We need a hand-worked load lock for single 450 mm wafers (0.925 thick, 340 g). Research labs want to pass a wafer into a process tool without venting it. The operator lays the wafer in from above, pumps down, and pushes it through the tool's slit valve. He must see the wafer's edge while it's shut. No motors or compressed air. We'd sell about 12 a year as a premium product, so cost comes after function. We're a vacuum machine shop: no money for moulds or casting patterns, and one TIG welder.

It bolts to the draft 450 mm module interface, heights from the slot's middle. Face 625 x 182, lower edge at -125; slot 480 x 50; seal within 520 x 84; 10 mm pins 550 apart at -71; M6 rows at +50 and -67, eleven each at 58.5 pitch, plus four at the ends. Wafer underside sits at +18.5. Its centre must reach 500 to 540 mm past the seal face, set on site, within 2 mm of that height. The tool brings a KF40 pump line from below, and KF16 for vent and gauge.

Space is tight: 2050 mm behind the seal face, and 320 mm from the face's lower edge to the gas panel overhead, lid open or shut. Keep it under 60 kg. Opening should take no more than 50 N, moving the wafer 25 N. People will heave on the handle with 250 N under vacuum, and it must stay shut. A careless user mustn't be able to scrape the lid's seal or shut it out of place. A 10 m³/h pump should reach 0.1 mbar in three minutes, and the tool's turbo 1e-6 mbar. It must survive a 100 °C bake, and full atmosphere with a factor of 2 on yield. No metal may touch the wafer.

The designer's answer:

## What the brief fixes

- **Air on the lid.** A seal on a 504 mm square with 80 mm corners encloses 0.249 m², so one atmosphere presses with 25 kN.
- **Volume.** A pocket 484 square and 72 deep holds 16.6 l; slot and arm tube bring it to about 19 l. At 2.8 l/s, 0.1 mbar takes 19/2.8 x ln(1013/0.1), or about 63 s at full pump speed.
- **Reach.** The wafer's centre rests 298 behind the seal face. A 540 reach needs 838 of travel; I give 900, which reaches 602.
- **Height in the slot.** The wafer's top passes 5.6 under the roof, so droop and pad height matter more than strength.

## Choices at the limits

| Question | Taken | Rejected, and why |
|---|---|---|
| Opening | Lid lifts 11.6, then slides back over the arm | Rear hinge: a 553 lid on a rim at 170 stands over 700 high, against 320. Lift-off: 13 kg is 127 N, against 50 |
| Moving the wafer | Magnets through a closed tube | Rod through a sliding seal: air on a 19 mm square rod pushes it in with 37 N, against 25 |
| Chamber | Milled block, its nose through a separate flange | One piece: a 182 kg billet, against 81 kg for two. Welded box: long vacuum welds for one welder |
| Viewing | Four windows, 100 clear, over the wafer's rim | One pane over the rim: about 33 thick at equal stress, and nearly as heavy as the whole lid |

## A chamber that hangs by its nose

The body is 524 x 594 x 89 with a 17 floor. As a clamped plate the floor sees 0.308 x 0.101 x 484²/17² = 25 MPa; even tripled at the pump bore that is well below 6061's 240 MPa.

The nose, 520 x 84, passes through the flange and carries the slot seal itself, so the joint needs no seal. Above it the interface leaves a bar only 15 high. Six M6 from above and six from below, at 8 kN each, clamp roof and floor to the flange. At friction 0.15 they hold 14 kN; air on the slot seal's area makes 3.5 kN. Two end screws centre the nose.

The slot and lid seals lie in dovetails, which keep them in place when open: cord 5.33 in 4.1 depth, squeezed 23%.

## A lid that lands only at home

Two levers and two links form a parallelogram with 33 mm cranks, swinging from 36° to 110°. The lid stays level and rests 20° past centre on stop blocks. With the bar 118 from the pivot, the lid takes 127 x 33 x cos 36°/118 = 29 N to lift, and the handle's own weight adds about 6. Two ball slides, each with a 20 N detent at either end, then give 500 of travel. With the 38 gained in the swing, the lid's front edge stands at 571, behind the pocket's end at 550.

A pin in each front link runs along a ledge in the body's flank. It can sink only into a well at the home position, so the lid cannot lower elsewhere, and once down it can slide back by no more than the well's 1.2 of play. A spring plunger latches both lever positions.

A 250 N heave lifts the lid with 250 x 118/(33 x cos 36°) = 1.1 kN, against 25 kN of air.

The lid is 16 thick. Two arched ribs run between the window rows and serve as handholds. As the lid bows, their ends must slide on it, so shoulder screws hold them with 0.3 under the head and 0.6 each way. Each pane is 8 thick and sees about 6 MPa; annealed borosilicate is commonly worked to about 7.

## Reaching 600 mm with little droop

The shaft is a 20 x 20 x 3 tube, ground to 19.05 across and run on edge. From the front bearings alone the wafer would hang 1178 out, with only 323 between front and rear rollers, and its 3.4 N would lower it by about 1.7 mm. Two V rollers in the slot cut the overhang to 612 and that share to about 0.3. The shaft's nose is a slim cone that climbs onto them.

Five bearings guide the front, two of them sprung so that the shaft cannot wedge. Three tyred rollers run in the tube at the rear, one on an eccentric that sets the play. Three screws level the blade.

Outside, two opposed ring magnets pull two steel rings on the shaft. I estimate breakaway near 130 N and 36 N/mm of stiffness, so 20 N costs just over 0.5 mm of lag. The carriage stops on clamped collars, and the front one sets the reach. Magnets then brake the shaft before its own stops, 8 beyond the full stroke and 4 behind home.

Four PEEK pads form a 451 pocket. Their upright walls, 1 and 1.6 high, are taller than the wafer.

## Pieces at twelve a year

No piece earns tooling, so everything is cut from stock.

| Pieces | Material | Process and what it asks |
|---|---|---|
| Body, flange, lid, blade | 6061-T6, bare | Milled; 70 mm pocket corners suit a large cutter |
| Ribs | 7075-T651, anodised | Milled from plate |
| Side plates, links, levers, stop blocks | 6061-T6, anodised | Milled from plate |
| Carriage, collars, handle bar, ties, window rings | 6061-T6, anodised | Turned |
| Ports, arm flanges, tube cap, shaft plugs, spacers, rear support | 304L | Turned, then drilled or milled |
| Bearing frame, mouth bracket, blade clamp | 304L | Milled |
| Arm tube, shaft | 304L | Drawn tube, honed; square tube, ground |
| Latch catch, eccentric axle | 420 | Milled; turned |
| Followers, pole ring | S235, nickel plated | Turned |
| Leaf springs | 301 strip | Laser cut flat |
| Pivot bushes, pads, tyres, bumper | PEEK | Turned |
| Carriage sleeves | Acetal | Turned |
| Windows; cushions | Borosilicate; PTFE | Cut and ground; laser cut |

There are only four welded joints: flange and cap on the tube, and a plug in each end of the shaft.

Bought: slides, plunger, magnets, bearings, pins, screws, FKM seals and the vent diffuser. Screws in blind holes under vacuum are vented.

## Order of assembly

1. Weld the flange to the tube, face it, hone right through, then weld on the cap. Weld the shaft's plugs, then mill the blade seat true to the tracks.
2. Clamp the flange to the body; fit ports, mouth rollers and blade rests.
3. Set the eccentric to 0.04 play at the tube's tightest place. Stack the shaft, feed it into the tube and bolt on the arm.
4. Slide on front collar, carriage and rear collar. The carriage can first catch one pole, 23 mm, early; running it to the front collar, set for the full 900, pushes it into step. Only then fit and level the blade.
5. Fit slides, side plates, links and levers; then lid, handle and plunger.

Nine reliefs in the rim admit the upper mounting bolts with the lid slid back.

## Check against the brief

| Target | Verdict |
|---|---|
| Interface, pump and service ports | Met as drawn: face 625 x 182, slot 480 x 50, seal groove 508 x 78 within 520 x 84, pins 550 apart at -71, 22 M6 holes on the given rows and four at the ends; KF40 below, two KF16 behind |
| Reach 500 to 540, adjustable | Met: up to 602 |
| Height within 2 at full reach | To be tested: estimated droop 1.2 to 1.4 at the wafer's centre, then levelled out |
| 2050 behind the face | Met: 1832 |
| 320 headroom | Met: 289 as the bar swings over the top |
| Under 60 kg | Met by the drawn volumes: about 55 (body 25, flange 4, lid 13, the rest 13) |
| Opening 50 N | To be tested: about 35 N to lift lid and handle, but 40 N plus friction to pull both slides out of their detents, and the seal may stick |
| Moving the wafer 25 N | To be tested; 20 expected |
| Stays shut at 250 N | Met: 1.1 kN against 25; slides and pivot bushes under that pull to be tested |
| No scraped seal, no shutting out of place | Shutting out of place: met by the gate pins. Scraping: missed by the 1.2 of play along the seal with the lid down, which the carriage needs to give way as the air presses on the lid. Before release the gate must be reworked to keep the lid itself from sliding back, with the play left to the carriage alone, and tried for a free lift |
| Edge visible; hand-worked | Met: the windows' centres lie 210 to 215 from the wafer's, so its rim at 225 crosses each opening; nothing is driven |
| 0.1 mbar in three minutes; 1e-6 mbar | To be tested |
| 100 °C bake | To be tested, with the magnet carriage off |
| Factor 2 on yield | Met by estimate: the ribs see 166 MPa at their counterbores, where 6061-T6 would leave a factor near 1.4. Their 7075-T651 yields at about 460 MPa: 460/166 = 2.8, for a dearer plate |
| No metal on the wafer | Met once seated: it lies on PEEK, 2 above the blade. Laid in about 4 off centre, its edge can land on the steel screws flush with the pads' tops: before release these must become PEEK or sit deeper |

The model doesn't have the reworked gate yet: its gate still lets the closed lid slide by the 1.2 of play. To be worked out is a stop that holds the lid and still clears it as it rises, since it moves back about 0.7 for each 1 of its first lift.

Trade-offs, of which the first three stay open:

- Levelled for full reach and empty, the rear pads pass an estimated 0.7 under the slot's roof. About 60 N leaning on the carriage would use that up, so the rear pads must come down toward the front ones' 4, or the tube be propped.
- The collars have no dampers. With the reach set short, only the magnets brake the shaft in front, and a hard push could slip it a pole further into the tool: the front collar needs a damper.
- After a bake the carriage must be put back into step, with no wafer aboard. That run can take the blade's centre to 610, past the 540 asked; the buyer must say whether the tool has room.
- There is no aligner at the arm's port; faced flanges and dowels aim it.

design.py (build123d, millimetres) builds the pieces and their assembly, and ends with product, the parts list, where each made piece names the folder of its shop programs. Its other words: bodies: what moves as one, the first standing still; joins: how the copies of a body hold; joints: a tree, each at 0 in the pose drawn; after: joints that move first; holds_by: the pair that keeps a setting, or hand, or load; stops: copies that meet at the end of a range; loops: pins that close a linkage; couples: gears, screws, belts and cables; order: each copy with the way it comes from, and how far; show: about six seconds of the product at work; stands: false if it is held, hung or bolted down; mounted: what a wall, door or bench holds; part_of: the larger machine; carries: the load of its use; yearly: how many are made in a year; spec: the ratings, loads, sizes and flows of such a product; tools: tool points with their payload; fills: oil, gas, sand, potting or vacuum in a vessel, not drawn; tolerances: datums, sizes and fits that matter, by piece. Part 1 of 3:

FILE: design.py
"""Manual 450 mm single-wafer load lock: lift-and-slide lid, magnetically coupled transfer arm."""

import math
from collections import namedtuple

from build123d import *


# Heights are counted from the middle of the slot, depths from the seal face.
SLOT_Z = 125

# Metric screws
PITCH = {2: 0.4, 3: 0.5, 4: 0.7, 5: 0.8, 6: 1, 8: 1.25}
CORE = {2: 1.6, 3: 2.5, 4: 3.3, 5: 4.2, 6: 5, 8: 6.8}
CLEAR = {2: 2.4, 3: 3.4, 4: 4.5, 5: 5.5, 6: 6.6, 8: 9}
COUNTERBORE = {3: 6, 4: 7.5, 5: 9.5, 6: 11}
CAP_HEAD = {2: (3.8, 1.5), 3: (5.5, 2.5), 4: (7, 3), 5: (8.5, 4), 6: (10, 5)}  # ISO 4762: head, key
BUTTON_HEAD = {4: (7.6, 2.5), 5: (9.5, 3)}  # ISO 7380: head, key
SUNK_HEAD = {3: (6.72, 2), 4: (8.96, 2.5)}  # ISO 10642: head, key
WASHER = {3: (3.2, 7, 0.5), 6: (6.4, 12, 1.6)}  # ISO 7089: bore, outside, thickness
NUT = {6: (10, 5.2)}  # ISO 4032: across flats, height
THREAD_PAST, CORE_PAST = 1.5, 3.5  # pitches that a blind thread and its core hole run past the screw
ShoulderScrew = namedtuple("ShoulderScrew", "thread thread_length shoulder head head_height key")

# Edges and fits
EDGE, WIDE_EDGE, LEAD_IN = 0.5, 1, 0.3
DOWEL_PRESS, PLASTIC_PRESS = 0.02, 0.08
PILOT_PLAY, DOWEL_PLAY, WELD_PLAY = 0.02, 0.04, 0.1
DRILL_POINT = 140

# Front flange
FLANGE_W, FLANGE_H, FLANGE_T = 625, 182, 20
FLANGE_CORNER = 10
FLANGE_TOP = FLANGE_H - SLOT_Z
BOLT_D, BOLT_PITCH, BOLT_COUNT = 7, 58.5, 11
BOLT_ROWS = (-67, 50)
BOLT_ROOM_W, BOLT_ROOM_END = 14, 44  # reliefs in the body's rim for the heads and washers of the upper M6 bolts
END_BOLT_X = 299
END_BOLT_ROWS = (-26.5, 23.5)
PIN_X, PIN_Z = 275, -71  # pin hole and slot of the 450 mm module interface
PIN_D, PIN_SLOT, PIN_DEPTH = 10, 12.5, 10

# The body's nose, in the flange's window
NOSE_W, NOSE_H, NOSE_R = 520, 84, 6  # seal zone of the 450 mm module interface
FLANGE_WINDOW_R = 5.5
END_PLAY, ROOF_PLAY = 0.12, 0.08  # the nose lies on the window's sill, and the slim bar above it is drawn down onto it
NOSE_SCREW_Y, NOSE_SCREW_PITCH = 11, 88.5
# Six M6 from below and six from above, each at 8 kN (9 N m), clamp the slot's floor and roof to the flange, so that the air opens neither joint;
# their friction takes the seal's push and the overhang. The end screws only centre the nose.
TOP_SCREW_L, END_SCREW_L, SILL_SCREW_L = 18, 50, 40
NOSE_SCREW_GRIP = 9.5
TOP_WALL, BOTTOM_WALL = FLANGE_TOP - NOSE_H / 2, SLOT_Z - NOSE_H / 2
FLANGE_END = (FLANGE_W - NOSE_W) / 2

# Chamber body
BODY_W, BODY_L = 524, 594
RIM, FLOOR, UNDERSIDE = 45, -27, -44
SLOT_W, SLOT_H, SLOT_R = 480, 50, 12
SLOT_DEPTH = 125
POCKET, POCKET_R, POCKET_FRONT = 484, 70, 66  # front of the pocket
POCKET_Y = POCKET_FRONT + POCKET / 2
REAR_WALL = BODY_L - POCKET_FRONT - POCKET
STAND_X, STAND_Y, STAND_GRIP = 250, (60, 560), 14  # M8 holes for a stand or lifting eyes

# Seals
CORD = 5.33
DOVETAIL_W, DOVETAIL_DEPTH, DOVETAIL_ANGLE = 9, 4.1, 60  # the groove's undercut
DOVETAIL_LIP_R = 0.4
DOVETAIL_MOUTH = DOVETAIL_W - 2 * DOVETAIL_DEPTH / math.tan(math.radians(DOVETAIL_ANGLE))
DOVETAIL_ENTRY = 9.5
SLOT_SEAL = (499, 69, 15)  # centre line: width, height, corner
LID_SEAL_LAND = 10  # from the pocket's wall to the centre line
LID_SEAL = (POCKET + 2 * LID_SEAL_LAND, POCKET + 2 * LID_SEAL_LAND, POCKET_R + LID_SEAL_LAND)
SMALL_CORD, GROOVE_W, GROOVE_DEPTH = 2.62, 3.5, 2  # face seals of the ports

# Ports
Port = namedtuple("Port", "flange recess neck bore height foot bolt_circle seal")
PUMP_PORT = Port(flange=55, recess=41.2, neck=44, bore=38, height=40, foot=82, bolt_circle=68, seal=46)  # ISO 2861 KF40
SERVICE_PORT = Port(flange=30, recess=17.2, neck=20, bore=16, height=36, foot=54, bolt_circle=41, seal=24)  # ISO 2861 KF16
KF_RIM, KF_RECESS, KF_ANGLE = 3, 2.5, 15  # ISO 2861 rim, recess and cone
FOOT_T, PORT_SCREW_GRIP = 8, 8
PUMP_Y = 440  # in the floor
SERVICE_X = 120  # vent and gauge, in the rear wall
DIFFUSER_D, DIFFUSER_T = 20, 2
DIFFUSER_SEAT_D, DIFFUSER_SEAT_DEPTH = 20.2, 2.1
DIFFUSER_PORE = 2

# Lid
LID_FRONT, LID_L, LID_T = 33, 553, 16
LID_CORNER, LID_EDGE = 4, 3
LID_Y = 301  # middle of the windows and ribs

# Windows
WINDOW_PITCH = (280, 320)
WINDOW_CLEAR = 100
WINDOW_SEAL, WINDOW_CORD = 108, 3.53
WINDOW_GROOVE_W, WINDOW_GLAND = 4.7, 2.7  # the gland reaches from the groove's floor to the glass
GLASS_D, GLASS_T = 120, 8
GLASS_PLAY, GLASS_FLOAT = 1, 0.5  # the glass touches no metal
CUSHION_BORE, CUSHION_T = 102, 0.5
RING_D, RING_T = 150, 4
RING_SUNK, RING_PLAY = 2.5, 0.4
RING_CIRCLE, RING_SCREW_GRIP = 137, 6
GLASS_Z = LID_T - RING_SUNK - CUSHION_T - GLASS_T

# Ribs and ties
RIB_L, RIB_H, RIB_T = 512, 48, 14
RIB_END, RIB_PITCH = 3, 122
HANDHOLD_W, HANDHOLD_R = 122, 5
HANDHOLD_Z, HANDHOLD_WEB = 12, 14
RIB_SCREW_X, RIB_END_SCREW_X = 75, 227
RIB_SCREW_L, RIB_SCREW_GRIP = 45, 8
# A rib's ends slide on the lid as the air bends it, so shoulder screws keep them without clamping
RIB_END_SCREW = ShoulderScrew(thread=3, thread_length=7, shoulder=4, head=7, head_height=3, key=2)
RIB_SHOULDER_L, RIB_END_PLAY, RIB_END_FLOAT = 8, 0.3, 1.2  # play under the head, and across both holes
RIB_END_HOLE, RIB_END_COUNTERBORE = RIB_END_SCREW.shoulder + RIB_END_FLOAT, RIB_END_SCREW.head + RIB_END_FLOAT
RIB_LAND, RIB_END_LAND = RIB_SCREW_L - RIB_SCREW_GRIP, RIB_SHOULDER_L - RIB_END_PLAY
TIE_D, TIE_X, TIE_Z = 19, 87, 33.5
TIE_SCREW_L, TIE_SCREW_SUNK = 20, 5.5
TIE_SCREW_GRIP = TIE_SCREW_L + TIE_SCREW_SUNK - RIB_T
TIE_L = RIB_PITCH - RIB_T

# Telescopic slides
SLIDE_L, SLIDE_H, SLIDE_T = 508, 35.3, 12.7
SLIDE_Y, SLIDE_Z = 60, 4.5
SLIDE_STAGE = 250  # travel of each of the two moving members
SLIDE_WALL, SLIDE_PLAY, SLIDE_INNER_H = 1.2, 0.1, 24
OUTER_RAILS, MIDDLE_RAILS, INNER_RAILS = (0, 10), (5, 9.5), (6.3, SLIDE_T)  # from and to, out from the body
LUG_L, LUG_H, LUG_PITCH = 2, 3, 12  # the members' stops
MIDDLE_LUG, INNER_LUG, LUG_GAP = (3.6, 8.8), (7, SLIDE_T), 0.4
SLIDE_FIXINGS = (85, 130, 230, 380, 470, 545)
SLIDE_SCREW_GRIP, SLIDE_ACCESS_D = 9, 8.5

# Side plates
PLATE_FRONT, PLATE_REAR = 30, 586
PLATE_LOW, PLATE_HIGH = -16, 43
PLATE_T, PLATE_R = 9.5, 10
PLATE_X = BODY_W / 2 + SLIDE_T
PLATE_SCREWS = (70, 80.5, 101.5, 171.5, 185.5, 273.5, 339, 441.5, 512, 533, 544.5)
PLATE_SPARE_HOLES = ((305, SLIDE_Z), (427.5, SLIDE_Z), (560, SLIDE_Z), (78, 35), (524.5, 34))

# Lid lift: a parallelogram of two handle levers and two links
CRANK, SHUT_ANGLE = 33, 36
RAISED_ANGLE = 110  # past centre
LINK_Y, LEVER_Y = 68.5, 543
PIVOT_Z = RIM + LID_T / 2 - CRANK * math.sin(math.radians(SHUT_ANGLE))
CRANK_REACH = CRANK * math.cos(math.radians(SHUT_ANGLE))
LINK_W, LINK_T = 17, 8
LINK_GAP = (SLIDE_T - LINK_T) / 2
LEVER_W, LEVER_L = 25, 118
LEVER_NECK, LEVER_BLEND = 16, 10  # the lever's narrow lower end
BAR_D, BAR_SCREW_PITCH, BAR_SCREW_GRIP = 25, 13, 12
BAR_L = BODY_W + 2 * LINK_GAP

# Pivots: flanged bushes on shoulder screws
Bush = namedtuple("Bush", "seat bore recess")
PIVOT_BUSH = Bush(seat=10, bore=8.2, recess=13)  # the bore closes by 0.1 as the bush is pressed in
FLOATING_BUSH = Bush(seat=11.5, bore=9.2, recess=13.5)  # the lid's front corners float in it, so that the lid settles flat on its seal
BUSH_L, BUSH_FLANGE, BUSH_FLANGE_T = 5.3, 15, 2
PIVOT_SCREW = ShoulderScrew(thread=6, thread_length=9, shoulder=7.98, head=12, head_height=2.5, key=4)
PIVOT_SHOULDER_L = 8

# Gate: a pin in the toe of each front link runs in a rebate along the body's flank, and can sink only into the well at its front end.
# So the lid comes down only at home, and slides only when it is raised.
TOE_L, TOE_W, TOE_ANGLE, TOE_BLEND = 13, 11, -58, 6.5
GATE_PIN_D, GATE_PIN_L, GATE_PIN_IN = 6, 12, 2.5
GATE_Z, GATE_DEPTH = 40, 3
WELL_W, WELL_Z, WELL_R, WELL_LIP_R = 10, 24, 3, 4
GATE_PLAY = 1.2  # lets the carriage give way as the air presses the lid down
WELL_Y = LINK_Y - TOE_L * math.cos(math.radians(SHUT_ANGLE + TOE_ANGLE)) + GATE_PIN_D / 2 + GATE_PLAY

# Stop blocks
STOP_T, STOP_L, STOP_R = 8, 41, 1
STOP_LOW, STOP_HIGH, STOP_TAIL = -8, 11, 4
STOP_RELIEF = 4.5  # round the link's eye, so that the link bears well away from its pivot
STOP_HOLES = ((18, 2), (35, -3))
STOP_DOWEL_AT, STOP_DOWEL_HOLE = (26.5, 2), 6.1  # in the line of the link's push
STOP_DOWEL_D, STOP_DOWEL_L, STOP_DOWEL_DEPTH = 6, 14, 6.5

# Latch: an index plunger in the left lever, and its catch on the lid
LATCH_AT = (55, 6.5)
LATCH_PIN_D, LATCH_STROKE = 5, 5
PLUNGER_D, PLUNGER_L = 9, 18
PLUNGER_HEX, PLUNGER_HEX_T = 11, 4
PLUNGER_THREAD, PLUNGER_THREAD_L = 8, 10  # through the lever, so that it guides the pin close to the catch
PLUNGER_GUIDE, PLUNGER_BORE = 5.06, 7
PLUNGER_COLLAR, PLUNGER_COLLAR_T = 6.8, 2
KNOB_D, KNOB_L, KNOB_R = 20, 9, 3
CATCH_W, CATCH_L, CATCH_H = 12, 38, 16
CATCH_R = 5.5
CATCH_SCREW_PITCH, CATCH_SCREW_GRIP = 12.5, 9
CATCH_HOLE_D = 7
SEAL_SWING = 2.6  # degrees that the levers swing as the air presses the lid down

# Transfer arm and its tube
ARM_Z, ARM_END = -4, 1832
STROKE = 900
OVERRUN, HOME_OVERRUN = 8, 4  # the carriage stops first, and the magnets brake the shaft over this way to its own stops
TUBE_D = 38.1
TUBE_BORE = 32.2  # drawn tube, honed for the rear rollers
TUBE_SOCKET = 9
TUBE_MOUTH = 32.6  # the flange's bore, cut after welding; it leads the rear rollers in
CAP_T, CAP_R, CAP_SPIGOT = 7, 5, 2  # the cap's joint

# Arm flanges
CF_D, CF_T = 70, 12.7  # ISO 3669 CF40
CF_CIRCLE, CF_HOLE = 58.7, 6.7  # ISO 3669 bolt circle
CF_RECESS, CF_KNIFE, CF_FLOOR = 48.3, 41.9, 1.2  # ISO 3669 gasket recess
KNIFE_DEPTH, KNIFE_ANGLE, KNIFE_BACK = 0.65, 20, 0.3  # ISO 3669 knife edge
KNIFE_FOOT = KNIFE_DEPTH + (CF_RECESS - CF_KNIFE) / 2 * math.tan(math.radians(KNIFE_ANGLE))
KNIFE_FOOT_R = 0.75  # left by the cutter, behind the gasket
GASKET_D, GASKET_BORE, GASKET_T = 48.15, 39, 2
GASKET_SEAT = 0.9
ARM_BOLT_GRIP, KEEPER_GRIP, SMALL_HEAD_SUNK = 10, 7, 3.4
BEARING_FLANGE_T = 16
SHAFT_WAY, SHAFT_WAY_R = 21, 4.5
MARK_D, MARK_DEPTH = 3, 1
ARM_DOWEL_D, ARM_DOWEL_L, ARM_DOWEL_DEPTH = 4, 28, 7.5  # through the bearing flange, into the body and the tube flange
ARM_DOWEL_ANGLES = (30, 150)
TUBE_Y = BODY_L + BEARING_FLANGE_T + CF_T - TUBE_SOCKET
TUBE_L = ARM_END - CAP_T - TUBE_Y

# Shaft: a square tube with four ground tracks, which runs on edge
SHAFT_TUBE, SHAFT_WALL, SHAFT_R = 20, 3, 5
SHAFT = 19.05  # across the tracks
SHAFT_Y, SHAFT_L, SHAFT_TURN = 564, 1110, 45
PLUG_SEAT_D, PLUG_SEAT_L = 14.5, 13  # bored in each end, true to the tracks
SPIGOT_D = PLUG_SEAT_D - PILOT_PLAY
SPIGOT_L = 12
FLUSH_BORE, FLUSH_HOLE = 8, 5  # through both end plugs: the shaft is rinsed and pumped through them
SHAFT_PIN_L = 28  # the shaft's front stop: a carriage that has slipped a pole is pushed back into step against it
SHAFT_PIN_D = 3
SHAFT_PIN_AT = BODY_L + BEARING_FLANGE_T - CF_FLOOR + STROKE + OVERRUN + SHAFT_PIN_D / 2 - SHAFT_Y

# Shaft nose: it meets the mouth rollers 1.2 low, on its slim ramp; the steeper lead ahead of that catches it down to 4.5
RAMP_L, RAMP_ANGLE, LEAD_L, LEAD_ANGLE = 40, 1.5, 12, 10
TIP_L = RAMP_L + LEAD_L
RAMP_D = SHAFT - 2 * RAMP_L * math.tan(math.radians(RAMP_ANGLE))
TIP_D = RAMP_D - 2 * LEAD_L * math.tan(math.radians(LEAD_ANGLE))
TIP_FLAT = 2  # seat of the blade clamp, over the axis; it and the key are milled from the tracks after welding
KEY_W, KEY_H, KEY_PLAY, KEY_RELIEF = 10, 2, 0.04, 0.3  # the nose is keyed into the clamp
KEY_FLANK_W = 8  # of the cuts beside the key, which run out behind the clamp
TIP_SCREWS, TIP_SCREW_GRIP = (26, 40), 6
TIP_FLUSH_AT = 10

# Rollers
Bearing = namedtuple("Bearing", "bore outside width race")
GUIDE_BEARING = Bearing(3, 7, 3, 4.3)  # 683
MOUTH_BEARING = Bearing(5, 16, 5, 8.5)  # 625
AXLE_D, AXLE_L, SHORT_AXLE_L = 3, 20, 14
SPOT_D, AXLE_BED_W = 4, 3.05
ROLLER_GAP = 0.5  # round a roller in its window
RACE_SHIM_D, RACE_SHIM_BORE, RACE_SHIM_T = 4.2, 3.05, 0.5  # one each side of a bearing, on its inner ring only
ROLLER_END_PLAY = 0.1
ROLLER_SLOT = GUIDE_BEARING.width + 2 * RACE_SHIM_T + ROLLER_END_PLAY

# Bearing frame: the shaft lies on three rigid rollers, and a sprung one presses on each of its upper tracks
FRAME_D, FRAME_L = 37, 28
FRAME_WAY, FRAME_WAY_R = 20, 2.8
FRAME_CIRCLE, FRAME_SCREW_SUNK, FRAME_SCREW_GRIP = 31, 4.5, 5.5
FRAME_SCREW_ANGLES = (160, 250, 290)  # clear of the springs' flats; the frame fits one way only
FRAME_DOWEL_ANGLE, FRAME_DOWEL_IN, FRAME_DOWEL_DEPTH = 135, 5, 6  # pins of the short axles' size
SIDE_ROLLER_AT, TWIN_ROLLER_AT = 4.5, 9  # from the frame's front
TWIN_PITCH = 10
SIDE_ANGLE, TWIN_ANGLE, SPRUNG_ANGLES = 180, 270, (90, 0)
FRONT_AXLE_R = (SHAFT + GUIDE_BEARING.outside) / 2
FRAME_Y = BODY_L + CF_FLOOR - WASHER[3][2] - FRAME_L

# Leaf springs: drawn flat; its axle bends each by 0.5, so that it presses with 27 N, four times what the shaft lifts at full reach
LEAF_W, LEAF_T, LEAF_R = 14, 0.6, 1
LEAF_FROM, LEAF_TO, LEAF_SEAT = 5.5, 27.5, 14
LEAF_SLOT_L, LEAF_SLOT_W = 8, 5
LEAF_SCREW_AT, LEAF_SCREW_PITCH = 24, 8

# Rear support
SUPPORT_D, SUPPORT_L, SUPPORT_PILOT = 30, 25, 8
REAR_ROLLER_AT = 16
REAR_POCKET_D = 28  # of the keyseat cutter that sinks the rollers' pockets
TYRE_D, TYRE_CROWN, TYRE_PRESS = 11, 14, 0.05  # the crown is a little tighter than the tube's bore
TYRE_LAND = 0.8  # on top of the crown, where the tyre is measured
TYRE_CROWN_AT = TYRE_D / 2 - math.sqrt(TYRE_CROWN**2 - (TYRE_LAND / 2) ** 2)
REAR_AXLE_R = (TUBE_BORE - TYRE_D) / 2
BOSS_D, BOSS_L = 10, 2  # under the support screw's washer
BUMPER_D, BUMPER_BORE, BUMPER_L = 18, 12.6, 11
BUMPER_LIP_BORE, BUMPER_LIP_T = 10.2, 1.9
SUPPORT_Y = ARM_END - CAP_T - CAP_SPIGOT - HOME_OVERRUN - BUMPER_L - SUPPORT_L

# Eccentric axle of the top rear roller: turned by its slot until the rollers just run free in the finished tube, and locked by a set screw
TRACK_PLAY = 0.04  # as set, at the tube's tightest place
THROW, ECCENTRIC_SEAT_PLAY = 0.25, 0.01
ECCENTRIC_HEAD, ECCENTRIC_TAIL, ECCENTRIC_SPOT = 4, 2.4, 5  # its holes in the support
DRIVER_SLOT_W, DRIVER_SLOT_DEPTH = 1, 1
LOCK_SCREW_AT, LOCK_SCREW_L = 4.7, 6

# Mouth bracket
MOUTH_Y, MOUTH_TOP = 10, -20
MOUTH_HEAD_W, MOUTH_HEAD_L = 31, 17
MOUTH_EAR_L, MOUTH_SLOPE_L, MOUTH_THREAD_L = 11, 24, 12
MOUTH_AXLE_R = (SHAFT + MOUTH_BEARING.outside) / 2
TONGUE_W = 21
TONGUE_R, TONGUE_RELIEF = 3.5, 0.3
TONGUE_Z = TONGUE_RELIEF - SLOT_H / 2
CROSSBAR_W, CROSSBAR_L, CROSSBAR_R = 52, 24, 5  # radius
CROSSBAR_Y, CROSSBAR_TOP = 69, -15
CROSSBAR_SCREW_X, CROSSBAR_SCREW_Y = 18.5, 74
CROSSBAR_SCREW_SUNK, CROSSBAR_SCREW_GRIP = 3, 7
SHIM_D, SHIM_BORE, SHIM_T = 8, 5.1, 0.5

# Magnet carriage: its hold on the followers breaks away at about 130 N
CARRIAGE_D, CARRIAGE_L, CARRIAGE_EDGE = 80, 80, 2
CARRIAGE_Y = 1668
MAGNET_D, MAGNET_BORE, MAGNET_L = 60, 40, 15
POLE_L, MAGNET_PLAY = 8, 0.2
STACK_L = 2 * MAGNET_L + POLE_L
END_WALL = (CARRIAGE_L - STACK_L) / 2
STACK_Y = CARRIAGE_Y + END_WALL
SLEEVE_D, SLEEVE_BORE, SLEEVE_L = 45, 38.45, 18.5  # free on the drawn tube once pressed in
LIP_BORE, LIP_T = 39.5, 2
COVER_T, COVER_EDGE, COVER_SPIGOT_D = 7, 1, 60.1
COVER_CIRCLE, COVER_SCREW_SUNK, COVER_SCREW_GRIP = 69, 4.5, 7.5
HOUSING_L = CARRIAGE_L - COVER_T
COVER_L = END_WALL - MAGNET_PLAY

# Followers, on the shaft's backbone
FOLLOWER_D, SPACER_D = 31, 18
BACKBONE_D, BACKBONE_PLAY, BACKBONE_COLLAR = 12, 0.05, 19
BACKBONE_END_GAP, SUPPORT_SCREW_GRIP = 1, 8.5
BACKBONE_COLLAR_L = STACK_Y - SHAFT_Y - SHAFT_L
BACKBONE_L = SUPPORT_Y + SUPPORT_PILOT - BACKBONE_END_GAP - SHAFT_Y - SHAFT_L
DISTANCE_L = SUPPORT_Y - STACK_Y - STACK_L

# Stop collars
COLLAR_D, COLLAR_BORE, COLLAR_L = 60, 38.25, 12
COLLAR_SLIT = 1.5
COLLAR_SCREW_R, COLLAR_SEAT, COLLAR_NOTCH = 24.5, 6, 20.5

# Wafer and its pads
WAFER_D, WAFER_T, WAFER_NOTCH = 450, 0.925, 1  # SEMI M1 450 mm wafer
WAFER_Y, WAFER_Z, WAFER_PLAY = 298, 18.5, 1
PAD_D, PAD_POST, PAD_LEDGE = 24, 14, 2
Pad = namedtuple("Pad", "top wall height angles")  # the wall is upright and higher than the wafer, which cannot climb it when the arm stops
FRONT_PAD = Pad(top=12.4, wall=1, height=4, angles=(243, 297))  # low, to pass under the slot's roof when the levelled blade is empty
REAR_PAD = Pad(top=9.6, wall=1.6, height=6.6, angles=(30, 150))

# Blade: the right half of each outline, as x and y from the wafer's centre and the corner's radius
BLADE_OUTLINE = ((28, 246, 4), (28, 214, 60), (42, 122, 8), (208, 122, 5), (208, 110, 5), (44, 110, 8), (113, -215, 5), (101, -215, 5), (27, 110, 8))
BLADE_WINDOW = ((13, 204, 8), (25, 122, 8))
BLADE_T = 10  # at the root
BLADE_TAPER, BLADE_TAPER_Y = 0.9, 150  # the underside rises from here to the tips
BLADE_Z = WAFER_Z - PAD_LEDGE - BLADE_T

# Blade clamp: three levelling screws stand on it and take out the wafer's droop, 1.2 at full reach; two screws draw the blade down on them
CLAMP_W, CLAMP_L, CLAMP_R = 54, 32, 3
CLAMP_Y, CLAMP_SCREW_SUNK = 528, 4.5
CLAMP_T = BLADE_Z - ARM_Z - TIP_FLAT
TIP_SHOULDER = CLAMP_Y + CLAMP_L / 2 - SHAFT_Y
BLADE_SCREW_PITCH, BLADE_SCREW_Y = 22, 6
LEVELLER_PITCH, LEVELLER_BASE = 44, 24  # across and along the blade
BLADE_DOWEL_PITCH, BLADE_DOWEL_Y = 44, -9  # two pins keep the blade's aim while it is levelled or changed
DOWEL_LAND, DOWEL_RELIEF_D = 1.5, 4  # they bear on a short land only, so that the blade can tilt by a degree

# Blade rests: at home a PEEK screw stands just under each end of the blade's crossbar, and takes a hand's touch off the shaft's rollers
REST_X, REST_Y = 190, 116  # from the wafer's centre
REST_GAP = 0.4  # set with a feeler once the blade is level, and locked by a nut
REST_SCREW, REST_L, REST_GRIP = 6, 35, 8.5
REST_TOP = BLADE_Z + (BLADE_TAPER_Y - REST_Y) * math.tan(math.radians(BLADE_TAPER)) - REST_GAP

ABOVE = (Align.CENTER, Align.CENTER, Align.MIN)
BELOW = (Align.CENTER, Align.CENTER, Align.MAX)
SIDES = (-1, 1)
FLIP = Rot(180, 0, 0)


# ---------------------------------------------------------------- places
# A seat has its origin on a face and its z axis pointing out of the metal.


def seat(x, y, z, out):
    return Plane((x, y, z), z_dir=out).location


def circle_of(diameter, count, start=0):
    return [Rot(0, 0, start + 360 * k / count) * Pos(diameter / 2, 0) for k in range(count)]


def row(pitch, count):
    return [pitch * (k - (count - 1) / 2) for k in range(count)]


def up(height):
    return Pos(0, 0, height)


def port_bolts(port):
    return circle_of(port.bolt_circle, 4, 45)


CHAMBER = up(SLOT_Z)
LID = CHAMBER * Pos(0, LID_Y, RIM)
BLADE = CHAMBER * Pos(0, WAFER_Y, BLADE_Z)


def on_arm(y, turn=0):
    """On the arm's axis: z toward the rear, y upward."""
    return CHAMBER * Plane((0, y, ARM_Z), x_dir=(-1, 0, 0), z_dir=(0, 1, 0)).location * Rot(0, 0, turn)


def on_pivot(side, y):
    """In the middle of a link's lower eye: x along the link, z toward the left."""
    return CHAMBER * Plane((side * (BODY_W + SLIDE_T) / 2, y, PIVOT_Z), x_dir=(0, -1, 0), z_dir=(-1, 0, 0)).location * Rot(0, 0, SHUT_ANGLE)


FLANGE_BOLTS = [*[(x, z) for z in BOLT_ROWS for x in row(BOLT_PITCH, BOLT_COUNT)], *[(s * END_BOLT_X, z) for s in SIDES for z in END_BOLT_ROWS]]
BOLT_ROOMS = [x for x in row(BOLT_PITCH, BOLT_COUNT) if abs(x) < BODY_W / 2]
BOLT_ROOM_Z = BOLT_ROWS[1] - BOLT_ROOM_W / 2
# The gate's outline, as y, z and the corner's radius; it is open to the rim and to the rear
GATE = [(WELL_Y - WELL_W, RIM + WELL_W, 0), (WELL_Y - WELL_W, WELL_Z, WELL_R), (WELL_Y, WELL_Z, WELL_R), (WELL_Y, GATE_Z, WELL_LIP_R), (BODY_L + WELL_W, GATE_Z, 0), (BODY_L + WELL_W, RIM + WELL_W, 0)]
NOSE_TOP_SEATS = [Pos(x, NOSE_SCREW_Y, NOSE_H / 2) for x in row(NOSE_SCREW_PITCH, 6)]
SILL_SEATS = [Rot(0, 180, 0) * place for place in NOSE_TOP_SEATS]
NOSE_END_SEATS = [seat(s * NOSE_W / 2, NOSE_SCREW_Y, 0, (s, 0, 0)) for s in SIDES]
# Each row of the nose's screws: its seats, the flange's wall there, and the screws' length
TOP_ROW, END_ROW, SILL_ROW = (NOSE_TOP_SEATS, TOP_WALL, TOP_SCREW_L), (NOSE_END_SEATS, FLANGE_END, END_SCREW_L), (SILL_SEATS, BOTTOM_WALL, SILL_SCREW_L)
NOSE_SEATS = NOSE_TOP_SEATS + NOSE_END_SEATS + SILL_SEATS
REST_SEATS = [Pos(s * REST_X, WAFER_Y + REST_Y, FLOOR) for s in SIDES]
SLIDE_SEATS = [seat(s * BODY_W / 2, y, SLIDE_Z, (s, 0, 0)) for s in SIDES for y in SLIDE_FIXINGS]
CROSSBAR_SEATS = [Pos(s * CROSSBAR_SCREW_X, CROSSBAR_SCREW_Y, FLOOR) for s in SIDES]
STAND_SEATS = [Pos(s * STAND_X, y, UNDERSIDE) * FLIP for s in SIDES for y in STAND_Y]
PUMP_SEAT = Pos(0, PUMP_Y, UNDERSIDE) * FLIP
SERVICE_SEATS = [seat(s * SERVICE_X, BODY_L, 0, (0, 1, 0)) for s in SIDES]
PORT_SCREW_SEATS = [face * bolt for face, port in zip([PUMP_SEAT, *SERVICE_SEATS], (PUMP_PORT, SERVICE_PORT, SERVICE_PORT)) for bolt in port_bolts(port)]
ARM_SEAT = CHAMBER.inverse() * on_arm(BODY_L)
SLOT_SEAL_SEAT = Plane.XZ.location
LID_SEAL_SEAT = Pos(0, POCKET_Y, RIM)
WINDOWS = [Pos(x, y) for y in row(WINDOW_PITCH[1], 2) for x in row(WINDOW_PITCH[0], 2)]
RING_SCREWS = circle_of(RING_CIRCLE, 3, 30)
RIBS = [Pos(0, y, LID_T) for y in row(RIB_PITCH, 2)]
RIB_SEATS, RIB_END_SEATS = [[rib * Pos(s * x, 0) for rib in RIBS for s in SIDES] for x in (RIB_SCREW_X, RIB_END_SCREW_X)]
LID_PIVOT_SEATS = [seat(s * BODY_W / 2, y - CRANK_REACH - LID_Y, LID_T / 2, (s, 0, 0)) for s in SIDES for y in (LINK_Y, LEVER_Y)]
# A spare hole in each rear corner of the lid matches the pivot's in the front one
LID_SPARE_SEATS = [seat(s * BODY_W / 2, 2 * LID_FRONT + LID_L - LINK_Y + CRANK_REACH - LID_Y, LID_T / 2, (s, 0, 0)) for s in SIDES]
BAR_SCREWS = [Pos(x, 0) for x in row(BAR_SCREW_PITCH, 2)]
# In the side plate, as y and z: each stop block has a dowel, and a screw in one of its two other holes
STOP_SCREWS = [(y + along, PIVOT_Z + high) for y, (along, high) in zip((LINK_Y, LEVER_Y), STOP_HOLES)]
STOP_DOWELS = [(y + STOP_DOWEL_AT[0], PIVOT_Z + STOP_DOWEL_AT[1]) for y in (LINK_Y, LEVER_Y)]
PLATE_THREADS = [*[(y, SLIDE_Z) for y in PLATE_SCREWS], *PLATE_SPARE_HOLES, *STOP_SCREWS]
TOE = Rot(0, 0, TOE_ANGLE) * Pos(TOE_L, 0)
LATCH = on_pivot(-1, LEVER_Y) * Pos(*LATCH_AT, LINK_T / 2)
CATCH = Pos((CATCH_W - BODY_W) / 2 + EDGE, LEVER_Y - CRANK_REACH - LID_Y, LID_T)
SHUT_HOLE, RAISED_HOLE = [(-pin.X, pin.Y - LID_T / 2) for pin in (Vector(LATCH_AT[0] - CRANK, LATCH_AT[1]).rotate(Axis.Z, a) for a in (SHUT_ANGLE + SEAL_SWING / 2, RAISED_ANGLE))]
CATCH_SCREWS = [Pos(0, y) for y in row(CATCH_SCREW_PITCH, 2)]
CF_BOLTS = circle_of(CF_CIRCLE, 6)
CF_KEEPERS = circle_of(CF_CIRCLE, 2, 90)
ARM_DOWELS = [Rot(0, 0, a) * Pos(CF_CIRCLE / 2, 0) for a in ARM_DOWEL_ANGLES]
SHAFT_PIN = seat(0, 0, SHAFT_PIN_AT, (1, 0, 0))
KEY_FLANKS = row(KEY_W - KEY_PLAY + KEY_FLANK_W, 2)
PLUG_SEATS = [FLIP, up(SHAFT_L)]
TIP_SEATS = [seat(0, TIP_FLAT, -z, (0, 1, 0)) for z in TIP_SCREWS]
TIP_FLUSH = seat(0, SHAFT / 2, -TIP_FLUSH_AT, (0, 1, 0))
BACKBONE_FLUSH = seat(0, BACKBONE_COLLAR / 2, BACKBONE_COLLAR_L / 2, (0, 1, 0))
TOP_MARK = seat(0, CF_D / 2, BEARING_FLANGE_T / 2, (0, 1, 0))
FRAME = on_arm(FRAME_Y, SHAFT_TURN)
FRAME_SCREWS = [Rot(0, 0, a) * Pos(FRAME_CIRCLE / 2, 0) for a in FRAME_SCREW_ANGLES]
FRAME_DOWELS = circle_of(FRAME_CIRCLE, 2, FRAME_DOWEL_ANGLE)
LEAVES = [Rot(0, 0, a) * Plane.YZ.offset(LEAF_SEAT).location for a in SPRUNG_ANGLES]
LEAF_SCREWS = [Pos(x, LEAF_SCREW_AT) for x in row(LEAF_SCREW_PITCH, 2)]
COVER_SCREWS = circle_of(COVER_CIRCLE, 4, 45)
COLLAR_SCREW = seat(COLLAR_SEAT, -COLLAR_SCREW_R, COLLAR_L / 2, (1, 0, 0))
FRONT_PADS, REAR_PADS = [[Rot(0, 0, a) * Pos((WAFER_D + WAFER_PLAY + PAD_POST) / 2, 0, BLADE_T) for a in pad.angles] for pad in (FRONT_PAD, REAR_PAD)]
PADS = FRONT_PADS + REAR_PADS
BLADE_ROOT = Pos(0, CLAMP_Y - WAFER_Y, BLADE_T)
BLADE_SLOPE = Pos(0, BLADE_TAPER_Y) * Rot(-BLADE_TAPER, 0, 0)
CLAMP_SCREWS = [Pos(0, SHAFT_Y - y - CLAMP_Y) for y in TIP_SCREWS]
BLADE_SCREWS = [Pos(x, BLADE_SCREW_Y) for x in row(BLADE_SCREW_PITCH, 2)]
BLADE_DOWELS = [Pos(x, BLADE_DOWEL_Y) for x in row(BLADE_DOWEL_PITCH, 2)]
LEVELLERS = [Pos(0, -LEVELLER_BASE / 2), *[Pos(x, LEVELLER_BASE / 2) for x in row(LEVELLER_PITCH, 2)]]


def axle(angle, radius, along):
    """The middle of a roller's axle: x outward from the arm's axis, z along the axle."""
    return Rot(0, 0, angle) * Pos(radius, 0, along) * Rot(90, 0, 0)


SIDE_AXLE, TWIN_AXLE = axle(SIDE_ANGLE, FRONT_AXLE_R, SIDE_ROLLER_AT), axle(TWIN_ANGLE, FRONT_AXLE_R, TWIN_ROLLER_AT)
SPRUNG_AXLES = [axle(a, FRONT_AXLE_R, TWIN_ROLLER_AT) for a in SPRUNG_ANGLES]
RIGID_AXLES = [SIDE_AXLE, TWIN_AXLE * FLIP]  # z points to where each is pressed in
RIGID_ROLLERS = [SIDE_AXLE, *[TWIN_AXLE * up(z) for z in row(TWIN_PITCH, 2)]]
FRONT_ROLLERS = [*RIGID_ROLLERS, *SPRUNG_AXLES]
TOP_ROLLER = axle(90, REAR_AXLE_R - TRACK_PLAY, REAR_ROLLER_AT)
LOWER_ROLLERS = [axle(a, REAR_AXLE_R, REAR_ROLLER_AT) for a in (210, 330)]
REAR_ROLLERS = [TOP_ROLLER, *LOWER_ROLLERS]
ECCENTRIC = TOP_ROLLER * Pos(0, THROW)  # in the middle of its range
LOCK_SCREW = ECCENTRIC * seat(0, (ECCENTRIC_HEAD - PILOT_PLAY) / 2, LOCK_SCREW_AT, (0, 1, 0))  # where its tip bears
LOCK_DEPTH = SUPPORT_L - LOCK_SCREW.position.Z
REAR_POCKETS = [roller * Pos((REAR_POCKET_D - TYRE_D) / 2 - ROLLER_GAP, 0) for roller in REAR_ROLLERS]
MOUTH_ROLLERS = [Pos(0, MOUTH_Y, ARM_Z) * Rot(0, s * SHAFT_TURN, 0) * Pos(s * MOUTH_AXLE_R, 0) for s in SIDES]
MOUTH_SEATS = [roller * up(-MOUTH_BEARING.width / 2 - SHIM_T) for roller in MOUTH_ROLLERS]
MOUTH_VEE = Pos(0, MOUTH_Y, MOUTH_TOP) * Rot(0, SHAFT_TURN, 0)


# ---------------------------------------------------------------- features


def drill(diameter, depth):
    Cylinder(diameter / 2, depth, align=BELOW, mode=Mode.SUBTRACT)


def tap(size, grip):
    """A blind tapped hole for a screw that enters by grip; the core hole runs on past the thread."""
    drill(size, grip + THREAD_PAST * PITCH[size])
    drill(CORE[size], grip + CORE_PAST * PITCH[size])


def counterbore(size, sunk, depth):
    drill(COUNTERBORE[size], sunk)
    drill(CLEAR[size], depth)


def countersink(size, depth):
    head = SUNK_HEAD[size][0] / 2
    Cone(0, head, head, align=BELOW, mode=Mode.SUBTRACT)
    drill(CLEAR[size], depth)


def profile(*points):
    """Half the section of a turned piece, as radius and height."""
    with BuildSketch(Plane.XZ) as half:
        Polygon(*points, align=None)
    return half.sketch


def rounded_outline(corners):
    """A polygon from its corners, each with its radius."""
    with BuildSketch() as outline:
        Polygon(*[(x, y) for x, y, _ in corners], align=None)
        for x, y, r in corners:
            if r:
                fillet(outline.vertices().sort_by_distance((x, y))[0], r)
    return outline.sketch


def symmetric_outline(half):
    return rounded_outline([*[(-x, y, r) for x, y, r in half], *reversed(half)])


def plain_ring(outside, bore, length):
    with BuildPart() as ring:
        with BuildSketch():
            Circle(outside / 2)
            Circle(bore / 2, mode=Mode.SUBTRACT)
        extrude(amount=length)
    return ring.part


def seal_line(width, height, corner):
    with BuildSketch() as line:
        RectangleRounded(width, height, corner)
    return line.wire()


def dovetail(width, height, corner):
    """The room of a dovetail O-ring groove with rounded lips, and the two holes where its cutter enters."""
    half = ((DOVETAIL_W / 2, EDGE, 0), (DOVETAIL_W / 2, 0, 0), (DOVETAIL_MOUTH / 2, 0, DOVETAIL_LIP_R), (DOVETAIL_W / 2, -DOVETAIL_DEPTH, 0))
    with BuildPart() as groove:
        sweep(Plane.XZ * Pos(width / 2, 0) * symmetric_outline(half), path=seal_line(width, height, corner))
        with Locations((0, height / 2), (0, -height / 2)):
            Cylinder(DOVETAIL_ENTRY / 2, DOVETAIL_DEPTH, align=BELOW)
    return groove.part


def knife_recess():
    """The gasket recess of a CF40 face, with its knife edge."""
    wall, tip = CF_RECESS / 2, CF_KNIFE / 2
    with BuildPart() as recess:
        revolve(profile((0, 0), (0, -CF_FLOOR), (tip - KNIFE_BACK, -CF_FLOOR), (tip, -KNIFE_DEPTH), (wall, -KNIFE_FOOT), (wall, 0)), Axis.Z)
        fillet(recess.edges().group_by(Axis.Z)[0], KNIFE_FOOT_R)
    return recess.part


def roller_window():
    """The round-ended slot in which a roller runs, about the middle of its axle."""
    outside = GUIDE_BEARING.outside
    with BuildPart() as window:
        with BuildSketch(Plane.YZ.offset(-outside / 2 - ROLLER_GAP)):
            SlotCenterToCenter(outside, ROLLER_SLOT)
        extrude(amount=2 * outside)
    return window.part


def roller_notch():
    """The slot in which a roller runs, open to the front of the frame; about the middle of its axle."""
    outside = GUIDE_BEARING.outside
    with BuildPart() as notch:
        with Locations((0, outside / 2 + ROLLER_GAP)):
            Box(2 * outside, FRAME_L, ROLLER_SLOT, align=(Align.CENTER, Align.MAX, Align.CENTER))
    return notch.part


def axle_hole(length):
    """A reamed cross hole about the middle of its pin, with a spot face where the pin goes in."""
    with BuildPart() as hole:
        Cylinder((AXLE_D - DOWEL_PRESS) / 2, 2 * length)
        with Locations(up(length / 2)):
            Cylinder(SPOT_D / 2, length / 2, align=ABOVE)
    return hole.part


# ---------------------------------------------------------------- chamber


def make_chamber_body():
    with BuildPart() as body:
        with Locations((0, FLANGE_T, UNDERSIDE)):
            Box(BODY_W, BODY_L - FLANGE_T, RIM - UNDERSIDE, align=(Align.CENTER, Align.MIN, Align.MIN))
        # The nose carries the slot seal through the flange
        with BuildSketch(Plane.XZ):
            RectangleRounded(NOSE_W, NOSE_H, NOSE_R)
        extrude(amount=-FLANGE_T)
        with BuildSketch(LID_SEAL_SEAT):
            RectangleRounded(POCKET, POCKET, POCKET_R)
        extrude(amount=FLOOR - RIM, mode=Mode.SUBTRACT)
        with BuildSketch(Plane.XZ):
            RectangleRounded(SLOT_W, SLOT_H, SLOT_R)
        extrude(amount=-SLOT_DEPTH, mode=Mode.SUBTRACT)
        add(SLOT_SEAL_SEAT * dovetail(*SLOT_SEAL), mode=Mode.SUBTRACT)
        add(LID_SEAL_SEAT * dovetail(*LID_SEAL), mode=Mode.SUBTRACT)
        with Locations(*NOSE_SEATS):
            tap(6, NOSE_SCREW_GRIP)
        with BuildSketch(Plane.XY.offset(BOLT_ROOM_Z)):
            with Locations(*[(x, BOLT_ROOM_END / 2) for x in BOLT_ROOMS]):
                SlotOverall(BOLT_ROOM_END, BOLT_ROOM_W, rotation=90)
        extrude(amount=RIM - BOLT_ROOM_Z, mode=Mode.SUBTRACT)
        for side in SIDES:
            extrude(Plane.YZ.offset(side * BODY_W / 2) * rounded_outline(GATE), amount=GATE_DEPTH, both=True, mode=Mode.SUBTRACT)
        with Locations(*SLIDE_SEATS):
            tap(4, SLIDE_SCREW_GRIP)
        # Arm port: CF40 bolt circle, plain seat for a rubber gasket
        with Locations(ARM_SEAT):
            drill(GASKET_BORE, REAR_WALL)
            drill(CF_RECESS, GASKET_SEAT)
            with Locations(*CF_BOLTS):
                tap(6, ARM_BOLT_GRIP)
            with Locations(*ARM_DOWELS):
                drill(ARM_DOWEL_D + DOWEL_PLAY, ARM_DOWEL_DEPTH)
        # Pump, vent and gauge ports
        with Locations(PUMP_SEAT):
            drill(PUMP_PORT.bore, FLOOR - UNDERSIDE)
        with Locations(*SERVICE_SEATS):
            drill(SERVICE_PORT.bore, REAR_WALL)
        with Locations(SERVICE_SEATS[0]):
            drill(DIFFUSER_SEAT_D, DIFFUSER_SEAT_DEPTH)
        with Locations(*PORT_SCREW_SEATS):
            tap(5, PORT_SCREW_GRIP)
        with Locations(*CROSSBAR_SEATS):
            tap(4, CROSSBAR_SCREW_GRIP)
        with Locations(*REST_SEATS):
            tap(REST_SCREW, REST_GRIP)
        with Locations(*STAND_SEATS):
            tap(8, STAND_GRIP)
    return body.part


def make_front_flange():
    with BuildPart() as flange:
        with BuildSketch(Plane.XZ) as outline:
            with Locations((0, FLANGE_H / 2 - SLOT_Z)):
                Rectangle(FLANGE_W, FLANGE_H)
            chamfer(outline.vertices(), FLANGE_CORNER)
            with Locations((0, ROOF_PLAY / 2)):
                RectangleRounded(NOSE_W + 2 * END_PLAY, NOSE_H + ROOF_PLAY, FLANGE_WINDOW_R, mode=Mode.SUBTRACT)
        extrude(amount=-FLANGE_T)
        chamfer(flange.edges().group_by(Axis.Y)[0], EDGE)
        with Locations(SLOT_SEAL_SEAT):
            with Locations(*FLANGE_BOLTS):
                drill(BOLT_D, FLANGE_T)
            with Locations((-PIN_X, PIN_Z)):
                drill(PIN_D, PIN_DEPTH)
        # The second pin lies in a slot, which lets the flange grow when warm
        with BuildSketch(Plane.XZ):
            with Locations((PIN_X, PIN_Z)):
                SlotOverall(PIN_SLOT, PIN_D)
        extrude(amount=-PIN_DEPTH, mode=Mode.SUBTRACT)
        # The sill's screws go in from the lower edge
        for seats, wall, length in (TOP_ROW, END_ROW, SILL_ROW):
            with Locations(*[place * up(wall) for place in seats]):
                counterbore(6, wall - length + NOSE_SCREW_GRIP, wall)
    return flange.part


def kf_port(size):
    flange, recess, neck, bore, height, foot, _, seal = size
    back = height - KF_RIM - (flange - neck) / 2 * math.tan(math.radians(KF_ANGLE))
    with BuildPart() as port:
        revolve(profile((0, 0), (foot / 2, 0), (foot / 2, FOOT_T), (neck / 2, FOOT_T), (neck / 2, back), (flange / 2, height - KF_RIM), (flange / 2, height), (0, height)), Axis.Z)
        with Locations(up(height)):
            drill(bore, height)
            drill(recess, KF_RECESS)
        add(plain_ring(seal + 2 * GROOVE_W, seal, GROOVE_DEPTH), mode=Mode.SUBTRACT)
        with Locations(*[bolt * up(FOOT_T) for bolt in port_bolts(size)]):
            drill(CLEAR[5], FOOT_T)
    return port.part


def make_pump_port():
    return kf_port(PUMP_PORT)


def make_service_port():
    return kf_port(SERVICE_PORT)

def make_mouth_bracket():
    """Carries two rollers in a V, on which the shaft rests as it leaves the slot."""
    with BuildPart() as bracket:
        with BuildSketch(Plane.XY.offset(FLOOR)) as plan:
            with Locations((0, CROSSBAR_Y)):
                RectangleRounded(CROSSBAR_W, CROSSBAR_L, CROSSBAR_R)
            with Locations((0, MOUTH_Y)):
                Rectangle(MOUTH_HEAD_W, MOUTH_HEAD_L)
                Rectangle(TONGUE_W, CROSSBAR_Y - MOUTH_Y, align=(Align.CENTER, Align.MIN))
            fillet(plan.vertices().filter_by(lambda corner: math.isclose(abs(corner.X), TONGUE_W / 2)), TONGUE_R)
        extrude(amount=CROSSBAR_TOP - FLOOR)
        # The step underneath squares the bracket on the edge of the sill
        with Locations((0, POCKET_FRONT, TONGUE_Z)):
            Box(CROSSBAR_W, POCKET_FRONT, TONGUE_Z - FLOOR, align=(Align.CENTER, Align.MAX, Align.MAX), mode=Mode.SUBTRACT)
        # Only the rollers' ears and the ends of the crossbar stand above the tongue
        with BuildSketch(Plane.XY.offset(MOUTH_TOP)):
            Rectangle(CROSSBAR_W, CROSSBAR_Y - CROSSBAR_L / 2, align=(Align.CENTER, Align.MIN))
            with Locations((0, CROSSBAR_Y)):
                Rectangle(TONGUE_W, CROSSBAR_L)
            with Locations((0, MOUTH_Y)):
                Rectangle(CROSSBAR_W, MOUTH_EAR_L, mode=Mode.SUBTRACT)
        extrude(amount=CROSSBAR_TOP - MOUTH_TOP, mode=Mode.SUBTRACT)
        with Locations(MOUTH_VEE):
            Box(SHAFT, MOUTH_EAR_L, SHAFT, align=(Align.MAX, Align.CENTER, Align.MIN), mode=Mode.SUBTRACT)
        with Locations(*MOUTH_SEATS):
            Box(MOUTH_HEAD_W, MOUTH_SLOPE_L, MOUTH_HEAD_W, align=ABOVE, mode=Mode.SUBTRACT)
            drill(5, MOUTH_THREAD_L)
        with Locations(*[place * up(CROSSBAR_TOP - FLOOR) for place in CROSSBAR_SEATS]):
            counterbore(4, CROSSBAR_SCREW_SUNK, CROSSBAR_TOP - FLOOR)
    return bracket.part


# ---------------------------------------------------------------- lid


def make_lid():
    with BuildPart() as lid:
        with BuildSketch():
            with Locations((0, LID_FRONT - LID_Y)):
                RectangleRounded(BODY_W, LID_L, LID_CORNER, align=(Align.CENTER, Align.MIN))
        extrude(amount=LID_T)
        fillet(lid.edges().group_by(Axis.Z)[-1], LID_EDGE)
        with Locations(*[window * up(LID_T) for window in WINDOWS]):
            drill(WINDOW_CLEAR, LID_T)
            drill(GLASS_D + GLASS_PLAY, LID_T - GLASS_Z + GLASS_FLOAT)
            drill(RING_D + RING_PLAY, RING_SUNK)
            with Locations(*[screw * up(-RING_SUNK) for screw in RING_SCREWS]):
                tap(4, RING_SCREW_GRIP)
        groove = up(GLASS_Z - WINDOW_GLAND) * plain_ring(WINDOW_SEAL + 2 * WINDOW_GROOVE_W, WINDOW_SEAL, WINDOW_GLAND)
        with Locations(*WINDOWS):
            add(groove, mode=Mode.SUBTRACT)
        with Locations(*RIB_SEATS):
            tap(4, RIB_SCREW_GRIP)
        with Locations(*RIB_END_SEATS):
            tap(RIB_END_SCREW.thread, RIB_END_SCREW.thread_length)
        with Locations(*[CATCH * screw for screw in CATCH_SCREWS]):
            tap(4, CATCH_SCREW_GRIP)
        with Locations(*LID_PIVOT_SEATS, *LID_SPARE_SEATS):
            tap(PIVOT_SCREW.thread, PIVOT_SCREW.thread_length)
    return lid.part


def make_rib():
    with BuildPart() as rib:
        with BuildSketch(Plane.XZ):
            with BuildLine():
                crown = ThreePointArc((-RIB_L / 2, RIB_END), (0, RIB_H), (RIB_L / 2, RIB_END))
                Polyline((RIB_L / 2, RIB_END), (RIB_L / 2, 0), (-RIB_L / 2, 0), (-RIB_L / 2, RIB_END))
            make_face()
        extrude(amount=RIB_T / 2, both=True)
        with BuildSketch(Plane.XZ) as handhold:
            with Locations((0, HANDHOLD_Z)):
                Rectangle(HANDHOLD_W, RIB_H, align=(Align.CENTER, Align.MIN))
            with Locations((0, RIB_H - crown.radius)):
                Circle(crown.radius - HANDHOLD_WEB, mode=Mode.INTERSECT)
            fillet(handhold.vertices(), HANDHOLD_R)
        extrude(amount=RIB_T / 2, both=True, mode=Mode.SUBTRACT)
        with Locations(*[(s * RIB_SCREW_X, 0, RIB_H) for s in SIDES]):
            counterbore(4, RIB_H - RIB_LAND, RIB_H)
        with Locations(*[(s * RIB_END_SCREW_X, 0, RIB_H) for s in SIDES]):
            drill(RIB_END_COUNTERBORE, RIB_H - RIB_END_LAND)
            drill(RIB_END_HOLE, RIB_H)
        with Locations(*[seat(s * TIE_X, -RIB_T / 2, TIE_Z, (0, -1, 0)) for s in SIDES]):
            counterbore(5, TIE_SCREW_SUNK, RIB_T)
    return rib.part


def end_seats(length, holes):
    return [end * up(length / 2) * hole for end in (Pos(), FLIP) for hole in holes]


def tapped_bar(diameter, length, size, grip, holes):
    with BuildPart() as bar:
        Cylinder(diameter / 2, length)
        chamfer(bar.edges().filter_by(GeomType.CIRCLE), EDGE)
        with Locations(*end_seats(length, holes)):
            tap(size, grip)
    return bar.part


def make_rib_tie():
    return tapped_bar(TIE_D, TIE_L, 5, TIE_SCREW_GRIP, [Pos()])


def make_window():
    with BuildPart() as window:
        Cylinder(GLASS_D / 2, GLASS_T, align=ABOVE)
        chamfer(window.edges().filter_by(GeomType.CIRCLE), LEAD_IN)
    return window.part


def make_window_cushion():
    return plain_ring(GLASS_D, CUSHION_BORE, CUSHION_T)


def make_window_ring():
    with BuildPart() as ring:
        add(plain_ring(RING_D, WINDOW_CLEAR, RING_T))
        chamfer(ring.edges().group_by(Axis.Z)[-1], WIDE_EDGE)
        with Locations(*[screw * up(RING_T) for screw in RING_SCREWS]):
            countersink(4, RING_T)
    return ring.part


def make_latch_catch():
    # The plunger's pin rides on its face and drops in with the lid shut or raised
    with BuildPart() as catch:
        with BuildSketch(Plane.YZ) as side:
            Rectangle(CATCH_L, CATCH_H, align=(Align.CENTER, Align.MIN))
            fillet(side.vertices().group_by(Axis.Y)[-1], CATCH_R)
            # Wide holes leave the pin free on the stops, and whether the lid's seal is slack or squeezed
            with Locations(SHUT_HOLE, RAISED_HOLE):
                Circle(CATCH_HOLE_D / 2, mode=Mode.SUBTRACT)
        extrude(amount=CATCH_W / 2, both=True)
        with Locations(*[screw * up(CATCH_H) for screw in CATCH_SCREWS]):
            countersink(4, CATCH_H)
    return catch.part


# ---------------------------------------------------------------- lid lift


def make_right_side_plate():
    with BuildPart() as plate:
        with BuildSketch(Plane.YZ):
            with Locations((PLATE_FRONT, PLATE_LOW)):
                RectangleRounded(PLATE_REAR - PLATE_FRONT, PLATE_HIGH - PLATE_LOW, PLATE_R, align=Align.MIN)
        extrude(amount=PLATE_T)
        with Locations(*[seat(0, y, z, (-1, 0, 0)) for y, z in PLATE_THREADS]):
            drill(4, PLATE_T)
        with Locations(*[seat(0, y, PIVOT_Z, (-1, 0, 0)) for y in (LINK_Y, LEVER_Y)]):
            drill(PIVOT_SCREW.thread, PLATE_T)
        # Dowels of the stop blocks
        with Locations(*[seat(0, y, z, (-1, 0, 0)) for y, z in STOP_DOWELS]):
            drill(STOP_DOWEL_D - DOWEL_PRESS, STOP_DOWEL_DEPTH)
    return plate.part


def make_left_side_plate():
    with BuildPart() as plate:
        add(make_right_side_plate())
        mirror(about=Plane.YZ, mode=Mode.REPLACE)
    return plate.part


def crank_eyes(upper):
    """Two bush seats: the lower screw's head is sunk from inside, the upper one's from outside."""
    for place, bush in ((FLIP * up(LINK_T / 2), PIVOT_BUSH), (Pos(CRANK, 0, LINK_T / 2), upper)):
        with Locations(place):
            drill(bush.seat, LINK_T)
            drill(bush.recess, LINK_T - BUSH_L)
